We supply replacement suspension parts for trucks, and our customers need a strut that carries the cab on its chassis and calms its bouncing. We want a coilover shock absorber: an oil damper with a coil spring around it, bolted to a bracket at each end.

1. Volume: 30,000 a year, all of one type.
2. Mounting: it stands upright between two forked brackets. Each fork closes on a width of 37 mm and takes an M12 bolt of class 8.8. At ride height the bolt centres are 275 mm apart.
3. Load: depending on the cab, each strut carries 1,000 to 1,300 N at rest. Over that whole range, a mechanic must be able to bring the bolt centres within 5 mm of ride height.
4. Adjustment: on the truck, with a hand tool, in steps of no more than 4 mm. The setting must not shift on rough roads.
5. Travel: at least 20 mm each way from where the cab rests, with a cushioned stop at both ends.
6. Damping at 0.5 m/s: 1,500 to 2,100 N when the strut extends, 400 to 600 N when it shortens.
7. Room: nothing may reach outside a cylinder 80 mm across on the strut's axis.
8. Bracket movement: each end must twist and tilt by 5 degrees either way, without greasing.
9. Environment: -30 to +80 °C, with road salt, grit, stones and sun. The damper is never opened or refilled in service.
10. Mass: no more than 2.2 kg, filled, since one person fits it overhead.

**Design reasoning**

**Travel, length and spring rate**

The cab moves 20 mm each way and may rest 5 mm off ride height, so I need 25 mm each way: a stroke of 50 mm. The eye centres are then 300 mm apart extended and 250 mm compressed.

The spring must give about 1,000 N at mid-stroke on the lowest setting and 1,300 N near the highest. At 30 N/mm that spread takes 10 mm of adjustment. A softer 20 N/mm would ride better but needs 15 mm, and a taller adjuster. I choose 30 N/mm and five settings 2.8 mm apart: 4 × 2.8 = 11.2 mm, worth 336 N.

The spring is 167 mm long free and 156.8 mm fitted, so its lowest preload is 10.2 × 30 = 306 N and its highest about 640 N. At full stroke on the top setting it gives 71.4 × 30 = 2,140 N. With the bump stop squeezed by 12 mm it gives 2,500 N. That, not the cab's resting weight, sizes the seats; the eyes also bear the damping force and the bump stop's push.

**Two tubes or one**

A single-tube damper needs gas behind a floating piston. To make 500 N in compression, its piston drops about 500 / 440 mm² = 11 bar, and the gas must exceed that or the oil above the piston pulls apart. The rod seal would hold that pressure day and night, and a stone's dent in the tube would stop the piston.

I choose two tubes. The working cylinder is 27 mm in bore and 30 mm outside, and stands in a reserve tube of 40 × 1.5 mm. The space between them holds about 50 ml, half oil and half air. The rod displaces 133 mm² × 50 mm = 6.6 ml, which raises the air's absolute pressure by only a third or so. The strut works rod upward, so the valve at the foot stays under oil.

**Making the damping force**

In rebound, 1,800 N on the ring between bore and 13 mm rod (440 mm²) means 41 bar. In compression the foot valve works on the rod's area: 500 / 133 = 38 bar. A 10 mm rod would need 64 bar for the same force.

Stacks of 23 mm spring-steel discs, 0.2 mm thick, throttle the oil: five under the piston and four under the foot valve. One disc as stiff as five would be 0.34 mm thick and bear 1.7 times the stress at the same lift. A notch in one land of each valve body passes oil at low speed. Thin check discs let oil return almost freely the other way.

The piston carries a PTFE band with 0.2 mm of play on diameter, since PTFE grows more than the steel bore. A thin skirt on the band lies on the bore and closes that gap in rebound.

**Setting the height without a thread**

A threaded collar is the usual choice. On this tube, a 1.5 mm pitch cuts 0.9 mm into a 1.5 mm wall, and the thread sits in salt and grit. I use two cam rings instead, at the upper end. The lower one turns on the dust tube under a hook spanner; the upper one is keyed to the top cap.

Each step climbs at about 23 degrees, passes a crest and falls 2 mm into the next notch at about 18 degrees. That is steeper than the greased cams hold by friction, but rubbing at the spring's end can use up the difference, so the mechanic turns the ring until it sits in the notch. To leave a notch it must compress the spring by 2 mm one way or 4.8 mm the other. With the cab lifted, the hardest step takes about 700 N × tan(23° + 8.5°) × 28 mm = 12 Nm, plus some 3 Nm of rubbing at the spring's end. Tall teeth stop the ring below the first step, and posts meet lugs 2 degrees past the fifth.

Both rings are die-cast aluminium. They hold about 33 cm³ of metal, so zinc would add 0.13 kg.

**The spring in its 80 mm**

The adjuster's flange is the widest place, at 72 mm. The spring is 69.5 mm outside, of 7.5 mm wire with 4.5 working coils. That leaves 4.7 mm between it and the 45 mm dust tube. Its closed length is about 6.5 × 7.5 = 49 mm against 95.6 − 12 = 83.6 mm on the top setting with the bump stop squeezed, so it never goes solid.

**Eyes that need no grease**

Each eye is a 36 mm steel ring with a chloroprene bush, bonded to a sleeve and squeezed by 15%. The rubber twists, and nothing slides. The ring is 27 mm wide in a 37 mm fork, which leaves 5 mm each side to tilt.

An M12 bolt of class 8.8 clamps with about 40 kN. On the sleeve's chamfered end face of 105 mm² that is 380 MPa. Mild steel would crush, so the sleeve is heat-treated 42CrMo4.

**Ends of travel**

A foam bump stop, 20 mm long, lands on a striker plate above the seal and can give 12 mm more. A polyurethane buffer on the rod meets the guide at full extension. The reserve tube's rim, 1.25 mm thick, is rolled over the striker plate and holds seal, guide, cylinder and foot valve together. A screwed closure would allow repair, which nobody asks for, and add a thread to seal.

**Processes at 30,000 a year**

- Base, eye boss, striker plate, valve stops and rivet are cold headed, which needs soft steel and no undercuts.
- Seat, top cap, washers and discs are stamped. The dust tube is drawn in three stages.
- Piston, foot valve and guide are pressed and sintered, with ports along the pressing direction. The two valve bodies have their pores sealed.
- The cam rings are die cast, with draft and cams open along the axis.
- Tubes are sawn and turned. The rod is turned, induction hardened, ground and chromed.
- Bush, buffer, bump stop and spring locator are moulded. The springs are cold coiled, and the piston's band is turned from PTFE tube.
- Bought: rod seal, PTFE-lined guide bush (ISO 3547, 13 × 15 × 10) and M8 lock nut.

**Order of assembly**

1. Weld seat, base and lower eye to the reserve tube.
2. Rivet the foot valve's stack and press it into the cylinder.
3. Slide seal, guide and buffer on the rod from its piston end, then stack the piston and tighten its nut.
4. Fill the cylinder, enter the piston and press the guide home.
5. Meter the remaining oil into the shell, lower the cartridge in, add the striker plate and roll the rim. Paint the closed body.
6. Add locator, bump stop, spring, both cam rings, and the top cap with the dust tube spot welded to it. Push the cap down, screw the upper eye, already welded to its boss, on the rod to 20 Nm with thread locker, and let the cap up onto the eye's square.
7. Press the bushes into the eyes.

**Check against the brief**

1. Volume: every process above suits it.
2. Mounting: met; sleeves 37 mm long, bored 12.4 mm.
3. Ride height: met. At 1,000 N on the lowest step the centres are 276.9 mm apart; at 1,300 N on the fourth, 275.3 mm. The limits are 270 and 280 mm, which leaves 3.1 mm, or 93 N, for the spring's tolerance.
4. Adjustment: met, in 2.8 mm steps where 4 mm is allowed. The hook spanner takes 12 + 3 = 15 Nm with the cab lifted, or about 28 Nm under 1,300 N. Holding on rough roads is to be tested.
5. Travel: met; the least is 23 mm, in extension at 1,000 N, where 20 mm is asked. The cushions are to be tested under hard blows.
6. Damping: about 1,800 and 500 N are estimates, to be tested.
7. Room: met at 72 mm, within the 80 mm.
8. Bracket movement: there is room for 5 degrees if the fork's arms end within 20 mm of the bolt's centre; the rubber's life is to be tested.
9. Environment: to be tested, in cold, salt, grit, stones and sun, and for oil lost over the strut's life, since nobody refills it. The NBR rod seal is good to about 100 °C, so the oil's temperature in the hardest use has to be worked out; if it is higher, the seal must be HNBR. At 80 °C the band keeps only about 0.02 mm of play, and near 90 °C it touches the bore. Damping heats the strut above the air around it, but the drag stays small. With oil at 120 °C the band would be 0.1 mm too wide, or 0.4%. At a stiffness of 1,000 MPa, which PTFE loses as it warms, that puts 4 MPa × 1.4 mm × 5.9 mm = 33 N round the band. It then presses on the bore with 2π × 33 = 207 N and, at a friction of 0.1, drags with about 20 N, against 500 N of damping in compression.
10. Mass: met; 1.9 kg of parts and 0.07 kg of oil make about 1.97 kg, under the 2.2 kg.

The spring is the weak spot. It bears about 945 MPa at full stroke on the top setting, and 1,100 MPa with the bump stop squeezed. I therefore have it coiled from silicon-chrome wire, peened and preset, and it still needs a fatigue test; if it breaks, thicker wire with more coils must lower the stress. The strut also has no reserve for heavier cabs: at 2,000 N it would sit near the end of its stroke even on the top setting.

design.py (build123d, millimetres) builds the pieces and their assembly, and ends with product, the parts list, where each made piece names the folder of its shop programs. Its other words: bodies: what moves as one, the first standing still; joins: how the copies of a body hold; joints: a tree, each at 0 in the pose drawn; holds_by: the pair that keeps a setting, or hand, or load; stops: copies that meet at the end of a range; followers: pushed along until they touch; springs: their two ends; order: each copy with the way it comes from, and how far; show: about six seconds of the product at work; stands: false if it is held, hung or bolted down; mounted: what a wall, door or bench holds; part_of: the larger machine; carries: the load of its use; yearly: how many are made in a year; spec: the ratings, loads, sizes and flows of such a product; turn: leaves its place by turning.

FILE: design.py
"""Coil-over cab shock absorber: a twin-tube oil damper inside a coil spring, with a five-step height cam."""
from math import cos, radians, sin, tan

from build123d import *


# Every round piece is built along its own z. Names that end in _AT are distances from the lower eye's centre, fully extended.
EYE_SPACING, STROKE = 300, 50

# Eyes
EYE_D, EYE_BORE, EYE_W, EYE_CHAMFER = 36, 30, 27, 0.6
SLEEVE_D, SLEEVE_BORE, SLEEVE_L, SLEEVE_CHAMFER = 18, 12.4, 37, 0.3  # clearance for an M12 bolt
BUSH_END_D, BUSH_L, BUSH_SHOULDER = 31.2, 35, 16
BUSH_D, BUSH_WAIST = 32.2, 22  # free size: the ring squeezes the rubber by 15%
NECK_D, SADDLE_DEPTH = 22, 4

# Body
TUBE_D, TUBE_WALL, TUBE_AT = 40, 1.5, 33
TUBE_BORE = TUBE_D - 2 * TUBE_WALL
MOUTH_D, MOUTH_STEP, RIM_HOLE, RIM_RADIUS = 37.5, 2, 31, 2.75  # bored for guide, seal and striker plate, then rolled over them
MOUTH_LEAD = (0.45, 1.25)  # depth and length of the 20 degree chamfer that lets the seal in
RIM_T = (TUBE_D - MOUTH_D) / 2
BASE_D, BASE_CONE_AT, BASE_RIM_AT, BASE_RIM_RADIUS = 42, 22.5, 27, 2.5
BASE_SPIGOT_D, BASE_SPIGOT_L = TUBE_BORE - 0.3, 3
LEDGE_D, LEDGE_AT, FUNNEL_D, POCKET_D, POCKET_AT = 32, 30, 35.2, 24, 27  # a funnel leads the base valve to its seat; room for its rivet
SEAT_D, SEAT_BORE, SEAT_T, SEAT_AT = 68, TUBE_D + 0.2, 3, 69
COLLAR_D, COLLAR_H, COLLAR_RADIUS = 43.6, 3.5, 1.5
LOCATOR_D, LOCATOR_BORE, LOCATOR_FLANGE_D, LOCATOR_H, LOCATOR_T, LOCATOR_WALL = 53, TUBE_D + 0.5, 66, 6, 1.2, 1.5
STRIKER_HOLE, STRIKER_T, STRIKER_FACE_D, STRIKER_H = 17, 2.5, RIM_HOLE - 1, 4.5

# Spring: 30 N/mm, with 310 N of preload at the lowest step and 640 N at the highest
SPRING_D, SPRING_WIRE, SPRING_COILS, SPRING_FREE, SPRING_POSE = 69.5, 7.5, 4.5, 167, 180

# Height cam: two sectors of five steps; each step is a ramp up to a crest and a fall, steeper than friction holds, into the next notch
FLANGE_D, FLANGE_T, FLANGE_AT = 72, 5.5, 230
SLOTS, SLOT_W, SLOT_DEPTH, SLOT_ANGLE = 6, 7.5, 3.5, 3  # for a hook spanner
CAM_D, CAM_BORE, CAM_AT, CAM_POSE = 59, 52, 237, 14
SECTORS, STEPS, STEP_RISE, RAMP_ANGLE, NOTCH_DEPTH = 2, 5, 2.8, 23, 2
STEP_ANGLE = 360 / SECTORS / STEPS
WALL_LEAN, WALL_GAP, WALL_RADIUS = 1.5, 0.8, 1.5  # the tall wall that ends a sector: degrees round the axis, and its rounded edge
POST_ANGLE, POST_D, POST_BORE, POST_TOP = 23, 53, 46.4, 20  # inside each tall tooth of the adjuster ring
LUG_ANGLE, LUG_END, STOP_DRAFT, STOP_PAST = 14, 3, 1.8, 2  # inside the cam ring: the posts meet the lugs 2 degrees past the top step
SPIGOT_D, SPIGOT_L = 53, 4  # centres the spring
TABS, TAB_L, TAB_W, TAB_H, TAB_CIRCLE, TAB_ANGLE, TAB_PLAY = 4, 9, 2.5, 2.8, 55, 45, 0.6  # key the cam ring to the top cap
DRAFT_OUT, DRAFT_IN = 1, 2.2

# Rod end
CAP_D, CAP_T, CAP_AT = 65, 3, 262.5
SQUARE, SQUARE_RADIUS, SQUARE_PLAY, SQUARE_LEAD = 18, 2, 0.5, (4, 1)  # the spring holds the top cap on the boss's square
BOSS_FLANGE_D, BOSS_FLANGE_T = 40, 4
DUST_D, DUST_WALL, DUST_AT = 45, 1, 180
DUST_RADIUS = 4  # at its closed end
ADJUSTER_BORE = DUST_D + 0.8
ROD_D, ROD_PLAY, ROD_CHAMFER, ROD_EDGE = 13, 0.08, 0.8, 0.1  # the play includes the chrome
ROD_LEAD = (1, 3)  # seal and guide go on over the piston end, by a lead-in to ISO 6194-1
FLATS, FLATS_L, FLATS_START = 11, 6.5, 1.5  # for a spanner; they lie inside the bump stop and never reach the seal
PIN_D, PIN_PITCH, PIN_L = 10, 1.25, 19  # M10 x 1.25
WAIST_D, WAIST_L, WAIST_RAMP, WAIST_RADIUS = 8.2, 7, 1.5, 0.8  # the pin stretches here, and so stays tight on the shoulder
RELIEF_D = PIN_D + 0.3  # round the waist
STUD_D, STUD_PITCH, STUD_L, STUD_RUN_OUT = 8, 1.25, 37, 1.5  # M8; the thread ends inside the backing washer, so the discs sit on plain shank
BUMP_D, BUMP_TIP_D, BUMP_L, BUFFER_D, BUFFER_L, RUBBER_BORE = 34, 28, 20, 21, 7, ROD_D - 0.6

# Cylinder, guide and seal. 85 ml of mineral oil fills the cylinder and half the reserve, under air
CYLINDER_D, BORE, BORE_LEAD = 30, 27, (0.5, 1.4)  # a 20 degree chamfer at each end lets band and spigots in
SPIGOT_GRIP, SLIP_PLAY = 0.03, 0.1  # guide and base valve are pressed into the cylinder, and slip into the shell
GUIDE_D, GUIDE_SPIGOT_L, GUIDE_FLANGE_L, GUIDE_RECESS_D, GUIDE_SEAT_D = MOUTH_D - SLIP_PLAY, 6, 9, 22, 33
DRAINS, DRAIN_W, DRAIN_DEPTH, FLUTE_D = 4, 3, 1.5, 4
BEARING_D, BEARING_L, BEARING_GRIP = 15, 10, 0.05  # wrapped bush ISO 3547, 13 x 15 x 10
SEAL_T, SEAL_SQUEEZE, SEAL_LIP_L, SEAL_LIP_D, CASE_D, CASE_BORE, CASE_GROOVE = 3, 0.25, 4, 18.5, 35, 17, 0.5

# Valves: about 1,800 N in rebound and 500 N in compression at 0.5 m/s; the rebound discs then bear 620 MPa, and meet their backing washer at 1 m/s
VALVE_HOLE, PORTS, PORT_CIRCLE, PORT_D, BASE_PORT_D = STUD_D + 0.2, 3, 18, 3.2, 1.8
LAND_W, LAND_H, LAND_DRAFT, BLEED_W, BLEED_DEPTH = 5.2, 0.8, 10, 1.5, 0.3
HUB_D, HUB_STEP_D, HUB_H, STOP_T = 11, 12.5, 6.5, 2
PISTON_D, PISTON_H, GROOVE_START, GROOVE_W, PISTON_LIP_D = 26.4, 12, 4.5, 6, 25.2
BAND_BORE, BAND_W, BAND_PLAY = 24, 5.9, 0.2  # the band grows 0.15 more than the bore at 70 C
SKIRT_L, SKIRT_T, SKIRT_RADIUS = 2, 0.5, 0.2  # the band's sealing lip, as it sits in the bore; free, it flares 0.2 wider
FOOT_H, FOOT_W, FOOT_BORE, FOOT_CHAMFER, BASE_FLANGE_D, BASE_FLANGE_T, BASE_VALVE_T = 5, 8, 25, 1, 30, 3, 8
DISC_D, DISC_T, COMPRESSION_DISCS, REBOUND_DISCS, CHECK_T, CHECK_HOLE, CHECK_LIFT = 23, 0.2, 4, 5, 0.4, HUB_D + 0.3, 1.2
PIVOT_D, PIVOT_T, WASHER_D, WASHER_T = 10, 0.3, 23, 2.5
CHECK_SPRING_D, CHECK_WIRE, CHECK_COILS, CHECK_FREE = 14, 0.6, 3, 8.5  # light, so that air pressure alone refills the cylinder
RIVET_HEAD_D, RIVET_HEAD_H, RIVET_TAIL_D, RIVET_TAIL_H, RIVET_HOLLOW_D, RIVET_HOLLOW_L = 14, 2.5, 11, 1.2, 5, 3
NUT_AF, NUT_H, NUT_COLLAR_D, NUT_COLLAR_H = 13, 6.8, 12.2, 2.4  # ISO 7040 M8

# Places that follow from the sizes
AXIS_HEIGHT = FLANGE_D / 2
SPRING_AT = SEAT_AT + SEAT_T + LOCATOR_T
SPRING_L = FLANGE_AT - SPRING_AT
BOSS_L = EYE_SPACING - EYE_D / 2 + SADDLE_DEPTH - CAP_AT
TOP_STEP = (STEPS - 1) * STEP_ANGLE
BUMP_AT = CAP_AT - DUST_WALL - BUMP_L
STRIKER_AT = BUMP_AT - STROKE - STRIKER_H
TUBE_TOP_AT = STRIKER_AT + STRIKER_T + RIM_T
SEAL_AT = STRIKER_AT - SEAL_T
CYLINDER_TOP_AT = SEAL_AT - GUIDE_FLANGE_L
MOUTH_AT = CYLINDER_TOP_AT - MOUTH_STEP
GUIDE_AT = CYLINDER_TOP_AT - GUIDE_SPIGOT_L
SHOULDER_AT = GUIDE_AT - BUFFER_L
ROD_L = CAP_AT - SHOULDER_AT
PISTON_AT = SHOULDER_AT - STOP_T - HUB_H - LAND_H - PISTON_H
BASE_VALVE_AT = LEDGE_AT + FOOT_H
CYLINDER_AT = BASE_VALVE_AT + BASE_FLANGE_T
PISTON_CHECK_AT = PISTON_AT + PISTON_H + LAND_H
BASE_CHECK_AT = BASE_VALVE_AT + BASE_VALVE_T + LAND_H
RIVET_AT = BASE_VALVE_AT - LAND_H - COMPRESSION_DISCS * DISC_T - PIVOT_T - WASHER_T
RIVET_GRIP = BASE_CHECK_AT + HUB_H + STOP_T - RIVET_AT
NUT_AT = PISTON_AT - LAND_H - REBOUND_DISCS * DISC_T - PIVOT_T - WASHER_T
STUD_THREAD_L = NUT_AT + STUD_RUN_OUT - (SHOULDER_AT - STUD_L)


def section(*corners):
    """Half a section, to be revolved about z: corners are (r, z) or (r, z, radius)."""
    with BuildSketch() as half:
        Polygon(*[c[:2] for c in corners], align=None)
        for r, z, radius in (c for c in corners if len(c) == 3):
            fillet(half.vertices().sort_by_distance((r, z))[0], radius)
    return Plane.XZ * half.face()


def ring(d, bore, length, start=0, edge=0):
    """A washer or a length of tube, with its edges chamfered if asked."""
    with BuildPart() as part:
        with BuildSketch(Plane.XY.offset(start)):
            Circle(d / 2)
            Circle(bore / 2, mode=Mode.SUBTRACT)
        extrude(amount=length)
        if edge:
            chamfer(part.edges().filter_by(GeomType.CIRCLE), edge)
    return part.part


def lean(depth, angle):
    """How far a drafted wall moves over its depth."""
    return depth * tan(radians(angle))


def make_eye_ring():
    return ring(EYE_D, EYE_BORE, EYE_W, -EYE_W / 2, EYE_CHAMFER)


def make_sleeve():
    return ring(SLEEVE_D, SLEEVE_BORE, SLEEVE_L, -SLEEVE_L / 2, SLEEVE_CHAMFER)


def make_eye_bush():
    """Rubber bonded to the sleeve; its rounded ends stand out of the ring."""
    bore = SLEEVE_D / 2
    half = [(BUSH_D / 2, BUSH_WAIST / 2), (BUSH_END_D / 2, BUSH_SHOULDER, 2.5), (bore + 1.5, BUSH_L / 2), (bore, BUSH_L / 2)]
    with BuildPart() as part:
        revolve(section(*half, *[(r, -z, *radius) for r, z, *radius in half[::-1]]), Axis.Z)
    return part.part


def base_corners(funnel=FUNNEL_D):
    """The base as it leaves the header, about the lower eye's centre."""
    neck, rim, spigot, top = NECK_D / 2, BASE_D / 2, BASE_SPIGOT_D / 2, TUBE_AT + BASE_SPIGOT_L
    start = EYE_D / 2 - SADDLE_DEPTH
    return [(0, start), (neck, start), (neck, BASE_CONE_AT, 1), (rim - BASE_RIM_RADIUS - 0.5, BASE_RIM_AT), (rim, BASE_RIM_AT, BASE_RIM_RADIUS), (rim, TUBE_AT, 0.9),
            (spigot, TUBE_AT), (spigot, top, 0.3), (funnel / 2, top, 0.3), (LEDGE_D / 2, TUBE_AT), (LEDGE_D / 2, LEDGE_AT),
            (POCKET_D / 2, LEDGE_AT, 0.5), (POCKET_D / 2, POCKET_AT, 1), (0, POCKET_AT)]


def make_base():
    with BuildPart() as part:
        revolve(section(*base_corners()), Axis.Z)
        Cylinder(EYE_D / 2, BASE_D, rotation=(0, 90, 0), mode=Mode.SUBTRACT)  # saddle for the eye ring
    return part.part


def boss_corners():
    """The eye boss from the top cap's upper face to the eye."""
    neck, rim, back = NECK_D / 2, BOSS_FLANGE_D / 2, CAP_T + BOSS_FLANGE_T
    return [(rim, CAP_T, 0.5), (rim, back, 1), (neck, back, 2), (neck, BOSS_L), (0, BOSS_L)]


def make_eye_boss():
    """Welded to the upper eye ring and screwed on the rod last. Its flange carries the top cap, and its square
    takes the spanner's torque from the cap to the eye, past the thread"""
    with BuildPart() as part:
        with BuildSketch():
            RectangleRounded(SQUARE, SQUARE, SQUARE_RADIUS)
        extrude(amount=CAP_T)
        revolve(section((SQUARE / 2, 0), (SQUARE / 2 + SQUARE_LEAD[0], 0), (SQUARE / 2 + SQUARE_LEAD[0], SQUARE_LEAD[1])), Axis.Z, mode=Mode.SUBTRACT)
        revolve(section((0, CAP_T), *boss_corners()), Axis.Z)
        with Locations(Rot(180, 0, 0)):
            CounterBoreHole(PIN_D / 2, RELIEF_D / 2, WAIST_L)
        with Locations((0, 0, EYE_SPACING - CAP_AT)):
            Cylinder(EYE_D / 2, BASE_D, rotation=(0, 90, 0), mode=Mode.SUBTRACT)
    return part.part


def make_reserve_tube():
    r, bore, mouth, step, top = TUBE_D / 2, TUBE_BORE / 2, MOUTH_D / 2, MOUTH_AT - TUBE_AT, TUBE_TOP_AT - TUBE_AT
    with BuildPart() as part:
        revolve(section((bore, 0), (r, 0), (r, top, RIM_RADIUS), (RIM_HOLE / 2, top), (RIM_HOLE / 2, top - RIM_T + MOUTH_LEAD[0]), (RIM_HOLE / 2 + MOUTH_LEAD[1], top - RIM_T),
                        (mouth, top - RIM_T, RIM_RADIUS - RIM_T), (mouth, step), (bore, step)), Axis.Z)
    return part.part


def seat_faces(rim=SEAT_D / 2):
    """The seat's inner and outer face, from the axis outward; its dish slopes at 45 degrees."""
    top, toe, shift, small, large = COLLAR_D / 2, COLLAR_D / 2 + COLLAR_H, lean(SEAT_T, 45 / 2), COLLAR_RADIUS, COLLAR_RADIUS + SEAT_T
    return ([(0, SEAT_T - COLLAR_H), (top - shift, SEAT_T - COLLAR_H, small), (toe - shift, SEAT_T, large), (rim, SEAT_T)],
            [(0, -COLLAR_H), (top, -COLLAR_H, large), (toe, 0, small), (rim, 0)])


def make_spring_seat():
    inner, outer = seat_faces()
    with BuildPart() as part:
        revolve(section(*inner, *outer[::-1]), Axis.Z)
        Hole(SEAT_BORE / 2)
    return part.part


def make_spring_locator():
    """Centres the spring's lower end and keeps it off the paint"""
    bore, r, slope = LOCATOR_BORE / 2, LOCATOR_D / 2, lean(LOCATOR_H, DRAFT_OUT)
    with BuildPart() as part:
        revolve(section((bore, 0), (LOCATOR_FLANGE_D / 2, 0), (LOCATOR_FLANGE_D / 2, LOCATOR_T), (r, LOCATOR_T, 0.4), (r - slope, LOCATOR_H, 0.5), (r - LOCATOR_WALL + slope, LOCATOR_H, 0.5),
                        (r - LOCATOR_WALL, LOCATOR_T, 0.5), (bore, LOCATOR_T)), Axis.Z)
    return part.part


def striker_corners():
    rim, face = GUIDE_D / 2, STRIKER_FACE_D / 2
    return [(rim, 0, 0.3), (rim, STRIKER_T, RIM_RADIUS - RIM_T), (face, STRIKER_T, 0.3), (face, STRIKER_H, 0.7)]


def make_striker_plate():
    """The rim is rolled round its edge; its face stands above the rim and takes the bump stop's blow"""
    with BuildPart() as part:
        revolve(section((STRIKER_HOLE / 2, 0), *striker_corners(), (STRIKER_HOLE / 2, STRIKER_H)), Axis.Z)
    return part.part


def make_coil_spring():
    return ring(SPRING_D, SPRING_D - 2 * SPRING_WIRE, SPRING_L)


def cam_steps(to, gap=0):
    """All that lies between the cam's track, whose first notch is at z = 0, and the height `to`."""
    track = [(n * STEP_ANGLE + a, n * STEP_RISE + h) for n in range(STEPS) for a, h in ((0, 0), (RAMP_ANGLE, STEP_RISE + NOTCH_DEPTH))]
    fall, short = NOTCH_DEPTH / (STEP_ANGLE - RAMP_ANGLE), WALL_LEAN + gap
    track += [(360 / SECTORS - short, STEPS * STEP_RISE + fall * short)] + [(360 / SECTORS - gap, 0)] * bool(gap)
    inner, outer = ADJUSTER_BORE / 2, FLANGE_D / 2
    places = [(a + k * 360 / SECTORS, z) for k in range(SECTORS) for a, z in track] + [(360, 0)]
    ribs = [Rot(0, 0, a) * section((inner, to), (outer, to), (outer, z), (inner, z)) for a, z in places]
    with BuildPart() as part:
        for pair in zip(ribs, ribs[1:]):
            loft(pair, ruled=True)
    return part.part


def stop_lugs(bore, d, angles, start, end):
    """One drafted lug in each sector, between two angles, from the height `start` to `end`."""
    with BuildSketch(Plane.XY.offset(start)) as outline:
        with PolarLocations(0, SECTORS):
            Polygon((0, 0), *[(d * cos(radians(a)), d * sin(radians(a))) for a in angles], align=None)
        Circle(d / 2, mode=Mode.INTERSECT)
        Circle(bore / 2, mode=Mode.SUBTRACT)
    return extrude(outline.sketch, amount=end - start, taper=STOP_DRAFT)


def make_adjuster_ring():
    """The spring's upper seat. Its origin is the cam's first notch."""
    back, tip = FLANGE_AT + FLANGE_T - CAM_AT, STEPS * STEP_RISE + 2 * NOTCH_DEPTH
    face, wall, post = back - FLANGE_T, tip - back, (360 / SECTORS - POST_ANGLE, 360 / SECTORS)
    bore, spigot, rim, cam, inside = ADJUSTER_BORE / 2, SPIGOT_D / 2, FLANGE_D / 2, CAM_D / 2, CAM_BORE / 2
    with BuildPart() as part:
        revolve(section((bore, face), (bore + lean(SPIGOT_L, 2 * DRAFT_IN), face - SPIGOT_L, 0.8), (spigot - lean(SPIGOT_L, 2 * DRAFT_OUT), face - SPIGOT_L, 0.8), (spigot, face, 0.5),
                        (rim, face), (rim - lean(FLANGE_T, DRAFT_OUT), back, 0.6), (cam, back, 1), (cam - lean(wall, DRAFT_OUT), tip), (inside + lean(wall, DRAFT_IN), tip),
                        (inside, back, 1), (bore + lean(FLANGE_T, 2 * DRAFT_IN), back, 0.6)), Axis.Z)
        add(stop_lugs(CAM_BORE - 3, CAM_D - 2, post, face, tip))  # ties each post to its tooth
        add(cam_steps(tip + 1, WALL_GAP), mode=Mode.SUBTRACT)
        tall_edges = part.edges().filter_by(lambda e: e.bounding_box().size.Z > tip / 2 and abs(e.center().Y) > 0.1)
        fillet(tall_edges.sort_by(lambda e: abs(e.center().X))[-SECTORS:], WALL_RADIUS)  # the outer edge of each tall wall
        add(stop_lugs(POST_BORE, POST_D, post, face, POST_TOP))
        with BuildSketch(Plane.XY.offset(face)):
            with PolarLocations(rim, SLOTS, SLOT_ANGLE):
                RectangleRounded(2 * SLOT_DEPTH, SLOT_W, 1)
        extrude(amount=FLANGE_T, taper=-2 * DRAFT_OUT, mode=Mode.SUBTRACT)
    return part.part


def make_cam_ring():
    """The fixed half of the cam, with the same origin as the adjuster ring."""
    foot, cam, inside = CAP_AT - CAM_AT, CAM_D / 2, CAM_BORE / 2
    with BuildPart() as part:
        revolve(section((inside, foot), (cam, foot), (cam - lean(foot, DRAFT_OUT), -1), (inside + lean(foot, DRAFT_IN), -1)), Axis.Z)
        add(cam_steps(-2), mode=Mode.SUBTRACT)
        add(stop_lugs(ADJUSTER_BORE, CAM_D - 2, (0, LUG_ANGLE), foot, LUG_END))
        with BuildSketch(Plane.XY.offset(foot)):
            with PolarLocations(TAB_CIRCLE / 2, TABS, TAB_ANGLE):
                SlotOverall(TAB_L, TAB_W, rotation=90)
        extrude(amount=TAB_H, taper=2 * DRAFT_IN)
    return part.part


def make_top_cap():
    with BuildPart() as part:
        with BuildSketch():
            Circle(CAP_D / 2)
            RectangleRounded(SQUARE + SQUARE_PLAY, SQUARE + SQUARE_PLAY, SQUARE_RADIUS, mode=Mode.SUBTRACT)
            with PolarLocations(TAB_CIRCLE / 2, TABS, TAB_ANGLE + CAM_POSE):
                SlotOverall(TAB_L + TAB_PLAY, TAB_W + TAB_PLAY, rotation=90, mode=Mode.SUBTRACT)
        extrude(amount=CAP_T)
    return part.part


def dust_faces(length=CAP_AT - DUST_AT):
    """The dust tube's inner and outer face, from the middle of its closed end to its mouth."""
    r, bore = DUST_D / 2, DUST_D / 2 - DUST_WALL
    return [(0, DUST_WALL), (bore, DUST_WALL, DUST_RADIUS - DUST_WALL), (bore, length)], [(0, 0), (r, 0, DUST_RADIUS), (r, length)]


def make_dust_tube():
    """A drawn cup. Its closed end is spot welded flat under the top cap, with one pin through both holes to centre it"""
    inner, outer = dust_faces()
    with BuildPart() as part:
        revolve(section(*inner, *outer[::-1]), Axis.Z)
        Hole((SQUARE + SQUARE_PLAY) / 2)
    return part.part


def make_cylinder():
    r, bore, top, (depth, length) = CYLINDER_D / 2, BORE / 2, CYLINDER_TOP_AT - CYLINDER_AT, BORE_LEAD
    with BuildPart() as part:
        revolve(section((bore, length), (bore + depth, 0), (r, 0), (r, top), (bore + depth, top), (bore, top - length)), Axis.Z)
    return part.part

def make_rod():
    """Its origin is the piston's shoulder"""
    r, stud, pin, waist, top, c = (ROD_D - ROD_PLAY) / 2, STUD_D / 2, PIN_D / 2, WAIST_D / 2, ROD_L + PIN_L, ROD_CHAMFER
    with BuildPart() as part:
        revolve(section((0, -STUD_L), (stud - c, -STUD_L), (stud, c - STUD_L), (stud, 0), (r - ROD_LEAD[0], 0), (r, ROD_LEAD[1]), (r, ROD_L - ROD_EDGE), (r - ROD_EDGE, ROD_L),
                        (waist, ROD_L, WAIST_RADIUS), (waist, ROD_L + WAIST_L - WAIST_RAMP), (pin, ROD_L + WAIST_L), (pin, top - c), (pin - c, top), (0, top)), Axis.Z)
        with BuildSketch(Plane.XY.offset(ROD_L - FLATS_START)):
            Circle(ROD_D)
            Rectangle(2 * ROD_D, FLATS, mode=Mode.SUBTRACT)
        extrude(amount=-FLATS_L, mode=Mode.SUBTRACT)
    return part.part

def valve(body, height, damping_port, stock):
    """Gives a valve body its seats and ports. Three ports end in lands on top, under the check disc; the three between them
    end in lands below, on the bending discs. Each port's other mouth lies low, and is always open"""
    half_pitch = 180 / PORTS
    with BuildPart() as part:
        add(body)
        for z, way, angle in ((height, 1, 0), (0, -1, half_pitch)):
            with BuildSketch(Plane.XY.offset(z)):
                Circle(HUB_STEP_D / 2)
                with PolarLocations(PORT_CIRCLE / 4, PORTS, angle):
                    SlotCenterToCenter(PORT_CIRCLE / 2, LAND_W)
            extrude(amount=way * (LAND_H + stock), taper=LAND_DRAFT)
        extrude(valve_holes(damping_port), amount=height + 2 * LAND_H, both=True, mode=Mode.SUBTRACT)
        with Locations(Rot(0, 0, half_pitch) * Pos(PORT_CIRCLE / 2, 0, BLEED_DEPTH - LAND_H)):
            Box(LAND_W / 2, BLEED_W, LAND_H, align=(Align.MIN, Align.CENTER, Align.MAX), mode=Mode.SUBTRACT)  # bleed notch for slow strokes
    return part.part


def valve_holes(damping_port):
    with BuildSketch() as holes:
        Circle(VALVE_HOLE / 2)
        for d, angle in ((PORT_D, 0), (damping_port, 180 / PORTS)):
            with PolarLocations(PORT_CIRCLE / 2, PORTS, angle):
                Circle(d / 2)
    return holes.sketch


def make_piston(groove=True, stock=0):
    """The band goes on over the low lip; rebound pressure pushes it against the tall flank"""
    with BuildPart() as part:
        add(valve(ring(PISTON_D, VALVE_HOLE, PISTON_H), PISTON_H, PORT_D, stock))
        if groove:
            add(ring(BORE, BAND_BORE, GROOVE_W, GROOVE_START), mode=Mode.SUBTRACT)
            add(ring(BORE, PISTON_LIP_D, PISTON_H, GROOVE_START), mode=Mode.SUBTRACT)
    return part.part


def make_piston_band():
    """It guides the piston, with room to grow when hot. Its thin skirt flares toward the rod side and lies on the bore,
    where rebound pressure presses it tight"""
    bore, r, lip, top = BAND_BORE / 2, (BORE - BAND_PLAY) / 2, BORE / 2, BAND_W + SKIRT_L
    with BuildPart() as part:
        revolve(section((bore, 0), (r, 0), (r, BAND_W), (lip, top), (lip - SKIRT_T, top), (r - SKIRT_T, BAND_W, SKIRT_RADIUS), (bore, BAND_W)), Axis.Z)
    return part.part


def base_valve_feet():
    with BuildSketch() as feet:
        with PolarLocations(LEDGE_D / 2, 2 * PORTS):
            Rectangle(LEDGE_D / 2, FOOT_W)
        Circle(LEDGE_D / 2 - SLIP_PLAY, mode=Mode.INTERSECT)
        Circle(FOOT_BORE / 2, mode=Mode.SUBTRACT)
    return feet.sketch


def make_base_valve(stock=0):
    """It stands on six chamfered feet, between which the oil passes to the reserve"""
    toe = LEDGE_D / 2 - SLIP_PLAY - 0.15
    with BuildPart() as body:
        add(ring(BASE_FLANGE_D, VALVE_HOLE, BASE_FLANGE_T))
        add(ring(BORE + SPIGOT_GRIP + 2 * stock, VALVE_HOLE, BASE_VALVE_T))
        extrude(Pos(0, 0, -FOOT_H) * base_valve_feet(), amount=FOOT_H + BASE_FLANGE_T)
        revolve(section((toe - FOOT_CHAMFER, -FOOT_H), (LEDGE_D, -FOOT_H), (LEDGE_D, FOOT_CHAMFER - FOOT_H), (toe, FOOT_CHAMFER - FOOT_H)), Axis.Z, mode=Mode.SUBTRACT)
    return valve(body.part, BASE_VALVE_T, BASE_PORT_D, stock)


def guide_outline():
    with BuildSketch() as outline:
        Circle(GUIDE_D / 2)
        with PolarLocations(GUIDE_D / 2, DRAINS):
            Circle(FLUTE_D / 2, mode=Mode.SUBTRACT)
    return outline.sketch


def make_rod_guide(stock=0):
    """Oil that passes the bush drains across the top and down the flutes to the reserve. A step round the seat
    for the seal's case gives the seal's rubber rim room to bulge and swell"""
    top, bore, seat = GUIDE_SPIGOT_L + GUIDE_FLANGE_L, BEARING_D - 2 * stock, GUIDE_SEAT_D / 2
    with BuildPart() as part:
        extrude(Pos(0, 0, GUIDE_SPIGOT_L) * guide_outline(), amount=GUIDE_FLANGE_L)
        add(ring(BORE + SPIGOT_GRIP + 2 * stock, bore, GUIDE_SPIGOT_L))
        with Locations((0, 0, top)):
            CounterBoreHole(bore / 2, GUIDE_RECESS_D / 2, top - BEARING_L)
        with BuildSketch(Plane.XY.offset(top)):
            with PolarLocations(GUIDE_D / 4, DRAINS):
                Rectangle(GUIDE_D / 2, DRAIN_W)
        extrude(amount=-DRAIN_DEPTH, taper=LAND_DRAFT, mode=Mode.SUBTRACT)
        revolve(section((seat, top), (seat + lean(DRAIN_DEPTH, LAND_DRAFT), top - DRAIN_DEPTH), (GUIDE_D, top - DRAIN_DEPTH), (GUIDE_D, top)), Axis.Z, mode=Mode.SUBTRACT)
    return part.part


def make_guide_bush():
    return ring(BEARING_D + BEARING_GRIP, ROD_D, BEARING_L)


def make_seal_case():
    """Bare on both faces, so that the closure clamps steel on steel; the rubber passes from lips to rim in four grooves"""
    with BuildPart() as part:
        add(ring(CASE_D, CASE_BORE, SEAL_T))
        with PolarLocations(CASE_D / 4, DRAINS):
            Box(CASE_D / 2 + 1, DRAIN_W, 2 * CASE_GROOVE, mode=Mode.SUBTRACT)
    return part.part


def make_rod_seal():
    """Oil lip below, dust lip above, and a tapered rim that seals in the tube; drawn at its free size"""
    rod, rim, lip = ROD_D / 2, MOUTH_D / 2 + SEAL_SQUEEZE, SEAL_LIP_D / 2
    with BuildPart() as part:
        revolve(section((rod + 0.6, -SEAL_LIP_L), (lip, -SEAL_LIP_L, 1), (lip, 0), (rim - 2 * SEAL_SQUEEZE, 0), (rim, 1.2), (rim, SEAL_T - 0.4), (CASE_D / 2, SEAL_T),
                        (CASE_BORE / 2, SEAL_T), (rod + 0.8, SEAL_T + 1.2), (rod - SEAL_SQUEEZE, SEAL_T + 1.2), (rod + 0.6, 0.5), (rod - 2 * SEAL_SQUEEZE, 1 - SEAL_LIP_L)), Axis.Z)
        add(make_seal_case(), mode=Mode.SUBTRACT)
    return part.part


def make_rebound_buffer():
    """Polyurethane of 95 Shore A. It ends the rebound against the guide, and off the truck it gives 0.5 under the top step's preload"""
    bore, r = RUBBER_BORE / 2, BUFFER_D / 2
    with BuildPart() as part:
        revolve(section((bore, 0), (r, 0), (r - 0.25, BUFFER_L, 1), (bore, BUFFER_L)), Axis.Z)
    return part.part


def make_bump_stop():
    """Microcellular polyurethane, which squeezes by 60% and hardly bulges; tapered, so that it stiffens gradually"""
    bore = RUBBER_BORE / 2
    with BuildPart() as part:
        revolve(section((bore + 2, 0, 2), (BUMP_TIP_D / 2, 0, 3), (BUMP_D / 2, BUMP_L), (bore, BUMP_L), (bore, BUMP_L / 4)), Axis.Z)
    return part.part


def make_valve_disc():
    """A stack of these bends over the pivot washer to throttle the oil"""
    return ring(DISC_D, VALVE_HOLE, DISC_T)


def make_check_disc():
    """Lifts against a light spring to let oil rise, and shuts the other way"""
    return ring(DISC_D, CHECK_HOLE, CHECK_T)


def make_pivot_washer():
    return ring(PIVOT_D, VALVE_HOLE, PIVOT_T)


def make_backing_washer():
    return ring(WASHER_D, VALVE_HOLE, WASHER_T)


def stop_corners():
    hub, step, rim, lift, top = HUB_D / 2, HUB_STEP_D / 2, WASHER_D / 2, CHECK_T + CHECK_LIFT, HUB_H + STOP_T
    return [(hub, 0, 0.2), (hub, lift, 0.2), (step, lift, 0.2), (step, HUB_H, 0.2), (rim, HUB_H, 0.4), (rim, top, 0.4)]


def make_valve_stop():
    """Guides a check disc, limits its lift and seats its spring"""
    with BuildPart() as part:
        revolve(section((VALVE_HOLE / 2, 0), *stop_corners(), (VALVE_HOLE / 2, HUB_H + STOP_T)), Axis.Z)
    return part.part


def make_check_spring():
    return ring(CHECK_SPRING_D, CHECK_SPRING_D - 2 * CHECK_WIRE, HUB_H - CHECK_T)


def make_nut():
    with BuildPart() as part:
        with BuildSketch():
            RegularPolygon(NUT_AF / 2, 6, major_radius=False)
            Circle(STUD_D / 2, mode=Mode.SUBTRACT)
        extrude(amount=NUT_H)
        add(ring(NUT_COLLAR_D, STUD_D, NUT_COLLAR_H, NUT_H))
    return part.part


def rivet_corners(tail):
    """The valve rivet, from under its head, with the corners of its hollow `tail`."""
    head, floor = RIVET_HEAD_D / 2, RIVET_GRIP - RIVET_HOLLOW_L
    return [(0, -RIVET_HEAD_H), (head, -RIVET_HEAD_H, 0.8), (head, 0, 0.4), (STUD_D / 2, 0), *tail, (RIVET_HOLLOW_D / 2, floor, 0.5), (0, floor)]


def make_valve_rivet():
    """Its plain shank centres the base valve's discs; its hollow tail is spun over the valve stop"""
    tail, top = RIVET_TAIL_D / 2, RIVET_GRIP + RIVET_TAIL_H
    with BuildPart() as part:
        revolve(section(*rivet_corners([(STUD_D / 2, RIVET_GRIP), (tail, RIVET_GRIP), (tail, top, 0.8), (RIVET_HOLLOW_D / 2, top, 1)])), Axis.Z)
    return part.part


def point(at, y=0, z=0):
    return [at, y, AXIS_HEIGHT + z]


def on_axis(at, turn=0):
    return Pos(*point(at)) * Rot(0, 90, 0) * Rot(0, 0, turn)


if __name__ == "__main__":
    eye_ring, eye_bush, sleeve, stop = make_eye_ring(), make_eye_bush(), make_sleeve(), make_valve_stop()
    disc, check_disc, check_spring, pivot, washer = make_valve_disc(), make_check_disc(), make_check_spring(), make_pivot_washer(), make_backing_washer()
    eyes, stacks, checks = (0, EYE_SPACING), (RIVET_AT, NUT_AT), (BASE_CHECK_AT, PISTON_CHECK_AT)
    discs = [at + WASHER_T + PIVOT_T + n * DISC_T for at, count in zip(stacks, (COMPRESSION_DISCS, REBOUND_DISCS)) for n in range(count)]
    assembly = Compound(children=[
        on_axis(TUBE_AT) * make_reserve_tube(),  # Reserve tube-1
        on_axis(0) * make_base(),  # Base-1
        on_axis(SEAT_AT) * make_spring_seat(),  # Spring seat-1
        on_axis(SEAT_AT + SEAT_T) * make_spring_locator(),  # Spring locator-1
        on_axis(STRIKER_AT) * make_striker_plate(),  # Striker plate-1
        *[Pos(*point(at)) * eye_ring for at in eyes],  # Eye ring
        *[Pos(*point(at)) * eye_bush for at in eyes],  # Eye bush
        *[Pos(*point(at)) * sleeve for at in eyes],  # Sleeve
        on_axis(SPRING_AT, SPRING_POSE) * make_coil_spring(),  # Coil spring-1
        on_axis(CAM_AT, CAM_POSE) * make_adjuster_ring(),  # Adjuster ring-1
        on_axis(CAM_AT, CAM_POSE) * make_cam_ring(),  # Cam ring-1
        on_axis(CAP_AT) * make_top_cap(),  # Top cap-1
        on_axis(CAP_AT) * Rot(180, 0, 0) * make_dust_tube(),  # Dust tube-1
        on_axis(CAP_AT) * make_eye_boss(),  # Eye boss-1
        on_axis(SHOULDER_AT) * make_rod(),  # Rod-1
        on_axis(BUMP_AT) * make_bump_stop(),  # Bump stop-1
        on_axis(SHOULDER_AT) * make_rebound_buffer(),  # Rebound buffer-1
        on_axis(CYLINDER_AT) * make_cylinder(),  # Cylinder-1
        on_axis(GUIDE_AT) * make_rod_guide(),  # Rod guide-1
        on_axis(GUIDE_AT) * make_guide_bush(),  # Guide bush-1
        on_axis(SEAL_AT) * make_rod_seal(),  # Rod seal-1
        on_axis(SEAL_AT) * make_seal_case(),  # Seal case-1
        on_axis(BASE_VALVE_AT) * make_base_valve(),  # Base valve-1
        on_axis(PISTON_AT) * make_piston(),  # Piston-1
        on_axis(PISTON_AT + GROOVE_START + (GROOVE_W - BAND_W) / 2) * make_piston_band(),  # Piston band-1
        *[on_axis(at) * disc for at in discs],  # Valve disc
        *[on_axis(at + WASHER_T) * pivot for at in stacks],  # Pivot washer
        *[on_axis(at) * washer for at in stacks],  # Backing washer
        *[on_axis(at) * stop for at in checks],  # Valve stop
        *[on_axis(at) * check_disc for at in checks],  # Check disc
        *[on_axis(at + CHECK_T) * check_spring for at in checks],  # Check spring
        on_axis(RIVET_AT) * make_valve_rivet(),  # Valve rivet-1
        on_axis(NUT_AT) * Rot(180, 0, 0) * make_nut(),  # Nut-1
    ])


def made(name, material, finish, **more):
    return {name: {"folder": name.lower().replace(" ", "_"), "material": material, "finish": finish, **more}}


def put(way, travel, *copies):
    """One step for each copy, all from the same side."""
    return [{"put": [copy], "from": way, "travel": travel} for copy in copies]


UP, DOWN, SIDE = [1, 0, 0], [-1, 0, 0], [0, 0, 1]  # in the truck the rod end stands upward
BLACK, SEAL = "black paint", "damper rod seal 13x37.5x3 NBR, steel case, spring-loaded lip"
DISCS = [f"Valve disc-{n + 1}" for n in range(COMPRESSION_DISCS + REBOUND_DISCS)]
BASE_STACK, PISTON_STACK = DISCS[:COMPRESSION_DISCS], DISCS[COMPRESSION_DISCS:]

product = {
    "name": "Coil-over cab shock absorber",
    "yearly": 30000,
    "pieces": {
        **made("Reserve tube", "mild steel S235", BLACK, set=True),
        **made("Base", "cold-heading steel C10C", BLACK),
        **made("Spring seat", "mild steel S235", BLACK),
        **made("Spring locator", "PA6-GF30", "black plastic"),
        **made("Striker plate", "cold-heading steel C10C", "zinc steel"),
        **made("Eye ring", "mild steel S235", BLACK),
        **made("Eye bush", "rubber CR", "black rubber"),
        **made("Sleeve", "alloy steel 42CrMo4", "zinc steel"),
        **made("Coil spring", "spring steel", BLACK),  # silicon-chrome wire, ends ground, peened, preset and powder coated
        **made("Adjuster ring", "aluminium A380", "aluminium"),
        **made("Cam ring", "aluminium A380", "aluminium"),
        **made("Top cap", "structural steel S355", BLACK),
        **made("Dust tube", "steel DC01", BLACK),
        **made("Eye boss", "cold-heading steel C10C", BLACK, threads=[{"male": False, "d": PIN_D, "pitch": PIN_PITCH, "from": [0, 0, WAIST_L], "to": [0, 0, BOSS_L - SADDLE_DEPTH]}]),
        **made("Rod", "steel C45", "chrome", threads=[{"male": True, "d": PIN_D, "pitch": PIN_PITCH, "from": [0, 0, ROD_L + WAIST_L], "to": [0, 0, ROD_L + PIN_L]},
                                                     {"male": True, "d": STUD_D, "pitch": STUD_PITCH, "from": [0, 0, -STUD_L], "to": [0, 0, STUD_THREAD_L - STUD_L]}]),
        **made("Bump stop", "foam", "#d9c58f plastic"),
        **made("Rebound buffer", "TPU", "black plastic"),
        **made("Cylinder", "mild steel S235", "steel"),
        **made("Rod guide", "sintered steel", "steel"),
        **made("Base valve", "sintered steel", "blackened steel"),
        **made("Piston", "sintered steel", "blackened steel"),
        **made("Piston band", "PTFE", "brown plastic", set=True),  # bronze-filled PTFE
        **made("Valve disc", "spring steel", "steel", flexible=True),
        **made("Check disc", "spring steel", "steel"),
        **made("Pivot washer", "spring steel", "steel"),
        **made("Backing washer", "steel C45", "steel"),
        **made("Valve stop", "cold-heading steel C10C", "steel"),
        **made("Check spring", "spring steel", "steel"),
        **made("Valve rivet", "cold-heading steel C10C", "steel", set=True),
        "Guide bush": {"bought": "wrapped plain bush ISO 3547 13x15x10, PTFE-lined", "material": "phosphor bronze", "finish": "bronze", "grams": 3},  # steel-backed bronze
        "Rod seal": {"bought": SEAL, "material": "rubber NBR", "finish": "black rubber", "grams": 2},
        "Seal case": {"bought": SEAL, "material": "steel DC01", "finish": "steel", "grams": 17},
        "Nut": {"bought": "ISO7040 M8"},
    },
    "bodies": {
        "body": ["Reserve tube-1"],
        "rod": ["Rod-1", "Top cap-1", "Dust tube-1", "Cam ring-1", "Eye boss-1", "Eye ring-2", "Eye bush-2", "Sleeve-2", "Bump stop-1", "Rebound buffer-1", "Piston-1", "Piston band-1",
                *PISTON_STACK, "Pivot washer-2", "Backing washer-2", "Valve stop-2", "Check spring-2", "Nut-1", "Coil spring-1"],  # the springs belong to no one body: they shorten between two
        "adjuster": ["Adjuster ring-1"],
        "intake disc": ["Check disc-1"],
        "piston check disc": ["Check disc-2"],
    },
    "joins": [
        ["Base-1", "Reserve tube-1", "weld"], ["Eye ring-1", "Base-1", "weld"], ["Spring seat-1", "Reserve tube-1", "weld"], ["Eye ring-2", "Eye boss-1", "weld"],  # MAG
        ["Dust tube-1", "Top cap-1", "weld"],  # four spot welds
        *[[f"Eye bush-{n}", f"{other}-{n}", how] for n in (1, 2) for other, how in (("Sleeve", "overmould"), ("Eye ring", "press"))],
        ["Guide bush-1", "Rod guide-1", "press"], ["Bump stop-1", "Rod-1", "press"], ["Rebound buffer-1", "Rod-1", "press"],
        ["Base valve-1", "Cylinder-1", "press"], ["Rod guide-1", "Cylinder-1", "press"], ["Valve rivet-1", "Valve stop-1", "stake"],
        ["Piston band-1", "Piston-1", "crimp"],  # hot-formed into the groove and sized in a die
        ["Reserve tube-1", "Striker plate-1", "stake"],  # rolled over under load, which clamps seal case, guide, cylinder and base valve
    ],
    "joints": [
        # The range runs from touch to touch; under a blow the buffer gives 1.5 more and the bump stop 12. Without its bump stop, the hood
        # lands on the striker plate before the rod reaches the base valve. The rod can also turn, and each sleeve twists and tilts some degrees in its rubber
        {"name": "stroke", "type": "slide", "on": "body", "moves": "rod", "at": point(GUIDE_AT), "axis": DOWN, "range": [0, STROKE]},
        # The cam is greased. The tall walls stop it below the first step, and the posts and lugs above the fifth
        {"name": "height", "type": "turn-slide", "on": "rod", "moves": "adjuster", "at": point(FLANGE_AT), "axis": DOWN,
         "range": {"turn": [0, TOP_STEP + STOP_PAST], "slide": [0, (STEPS - 1) * STEP_RISE + NOTCH_DEPTH]}, "holds_by": ["Adjuster ring-1", "Cam ring-1"]},
        {"name": "intake", "type": "slide", "on": "body", "moves": "intake disc", "at": point(BASE_CHECK_AT), "axis": UP, "range": [0, CHECK_LIFT], "holds_by": "load"},
        {"name": "bypass", "type": "slide", "on": "rod", "moves": "piston check disc", "at": point(PISTON_CHECK_AT), "axis": UP, "range": [0, CHECK_LIFT], "holds_by": "load"},
    ],
    "followers": [{"joint": "height.slide", "between": ["Adjuster ring-1", "Cam ring-1"], "toward": -1}],
    "stops": [{"joint": "stroke", "at": 0, "between": ["Rebound buffer-1", "Rod guide-1"]}, {"joint": "stroke", "at": STROKE, "between": ["Bump stop-1", "Striker plate-1"]},
              *[{"joint": "height.turn", "at": at, "between": ["Adjuster ring-1", "Cam ring-1"]} for at in (0, TOP_STEP + STOP_PAST)],
              {"joint": "intake", "at": 0, "between": ["Check disc-1", "Base valve-1"]}, {"joint": "bypass", "at": 0, "between": ["Check disc-2", "Piston-1"]},
              {"joint": "intake", "at": CHECK_LIFT, "between": ["Check disc-1", "Valve stop-1"]}, {"joint": "bypass", "at": CHECK_LIFT, "between": ["Check disc-2", "Valve stop-2"]}],
    "springs": [
        {"copy": "Coil spring-1", "from": ["body", point(SPRING_AT)], "to": ["adjuster", point(FLANGE_AT)]},
        {"copy": "Check spring-1", "from": ["intake disc", point(BASE_CHECK_AT + CHECK_T)], "to": ["body", point(BASE_CHECK_AT + HUB_H)]},
        {"copy": "Check spring-2", "from": ["piston check disc", point(PISTON_CHECK_AT + CHECK_T)], "to": ["rod", point(PISTON_CHECK_AT + HUB_H)]},
    ],

    "order": [
        {"put": ["Reserve tube-1"]},
        *put(DOWN, 60, "Spring seat-1", "Base-1", "Eye ring-1"),
        {"group": "guide", "steps": [{"put": ["Rod guide-1"]}, *put(DOWN, 15, "Guide bush-1")]},
        {"group": "piston", "steps": [{"put": ["Piston-1"]}, *put(UP, 15, "Piston band-1")]},
        {"group": "rod", "steps": [
            {"put": ["Rod-1"]},
            {"put": ["Rod seal-1", "Seal case-1"], "from": DOWN, "travel": 75},
            *put(DOWN, 70, "@guide", "Rebound buffer-1", "Valve stop-2", "Check spring-2", "Check disc-2", "@piston", *PISTON_STACK[::-1], "Pivot washer-2", "Backing washer-2"),
            *put(DOWN, 20, "Nut-1")]},  # 10 Nm, against a spanner on the rod's flats
        {"group": "cylinder", "steps": [
            {"put": ["Base valve-1"]},
            *put(DOWN, 35, *BASE_STACK[::-1], "Pivot washer-1", "Backing washer-1", "Valve rivet-1"),
            *put(UP, 20, "Check disc-1", "Check spring-1", "Valve stop-1"),  # then the rivet is set
            *put(UP, 30, "Cylinder-1"),
            *put(UP, 80, "@rod")]},  # after the cylinder is filled with oil; the guide is pressed home, with the base valve's feet on the anvil
        *put(UP, 180, "@cylinder"),  # after the rest of the oil is metered into the shell
        *put(UP, 100, "Striker plate-1"),  # then the rim is rolled, and the closed body is painted
        *put(UP, 220, "Spring locator-1", "Bump stop-1", "Coil spring-1", "Adjuster ring-1", "Cam ring-1"),
        {"group": "hood", "steps": [{"put": ["Top cap-1"]}, *put(DOWN, 10, "Dust tube-1")]},
        *put(UP, 110, "@hood"),
        {"group": "upper eye", "steps": [{"put": ["Eye boss-1"]}, *put(UP, 10, "Eye ring-2")]},
        # The bump stop goes on 15 low, and the first full stroke seats it. Hood and rings are pushed 13 down against the spring, a spanner
        # holds the rod's flats, and the eye is tightened to 20 Nm with thread locker. Then the cap is let up onto the square
        *put(UP, 25, "@upper eye"),
        # Each bush is moulded onto its sleeve, not pushed on
        *[step for n in (1, 2) for step in ({"group": f"bush {n}", "steps": [{"put": [f"Sleeve-{n}"]}, *put(SIDE, 40, f"Eye bush-{n}")]}, *put(SIDE, 40, f"@bush {n}"))],
    ],
    "show": [
        {"move": {"stroke": STROKE, "bypass": CHECK_LIFT}, "seconds": 0.8}, {"move": {"stroke": 0, "bypass": 0, "intake": CHECK_LIFT}, "seconds": 1.2},
        {"move": {"height.turn": TOP_STEP, "intake": 0}, "seconds": 1.6},
        {"move": {"stroke": STROKE / 2}, "seconds": 0.5}, {"move": {"stroke": 0}, "seconds": 0.7}, {"move": {"height.turn": 0}, "seconds": 1.2},
    ],
    "carries": [{"on": ["Sleeve-2"], "newtons": 1000, "way": DOWN}],
    "spec": {
        "size": [EYE_SPACING + EYE_D, FLANGE_D, FLANGE_D], "grams": 1900,
        "loads": [{"in": "Cylinder-1", "bar": 50}, {"in": "Reserve tube-1", "bar": 10}],
        # A shut valve still passes a little oil through its bleed notch
        "flows": [{"of": "oil", "bar": 10, "in": point(NUT_AT - NUT_H, y=10), "out": point(GUIDE_AT - BUFFER_L / 2, y=12), "open": {"bypass": CHECK_LIFT}, "shut": {"bypass": 0}, "bore": 2},
                  {"of": "oil", "bar": 10, "in": point(SEAT_AT, y=(TUBE_BORE + CYLINDER_D) / 4), "out": point(SEAT_AT + 10), "open": {"intake": CHECK_LIFT}, "shut": {"intake": 0}, "bore": 2}],
    },
    "stands": False, "mounted": ["Sleeve-1"], "part_of": "truck cab suspension",  # the other sleeve is bolted to the cab
}
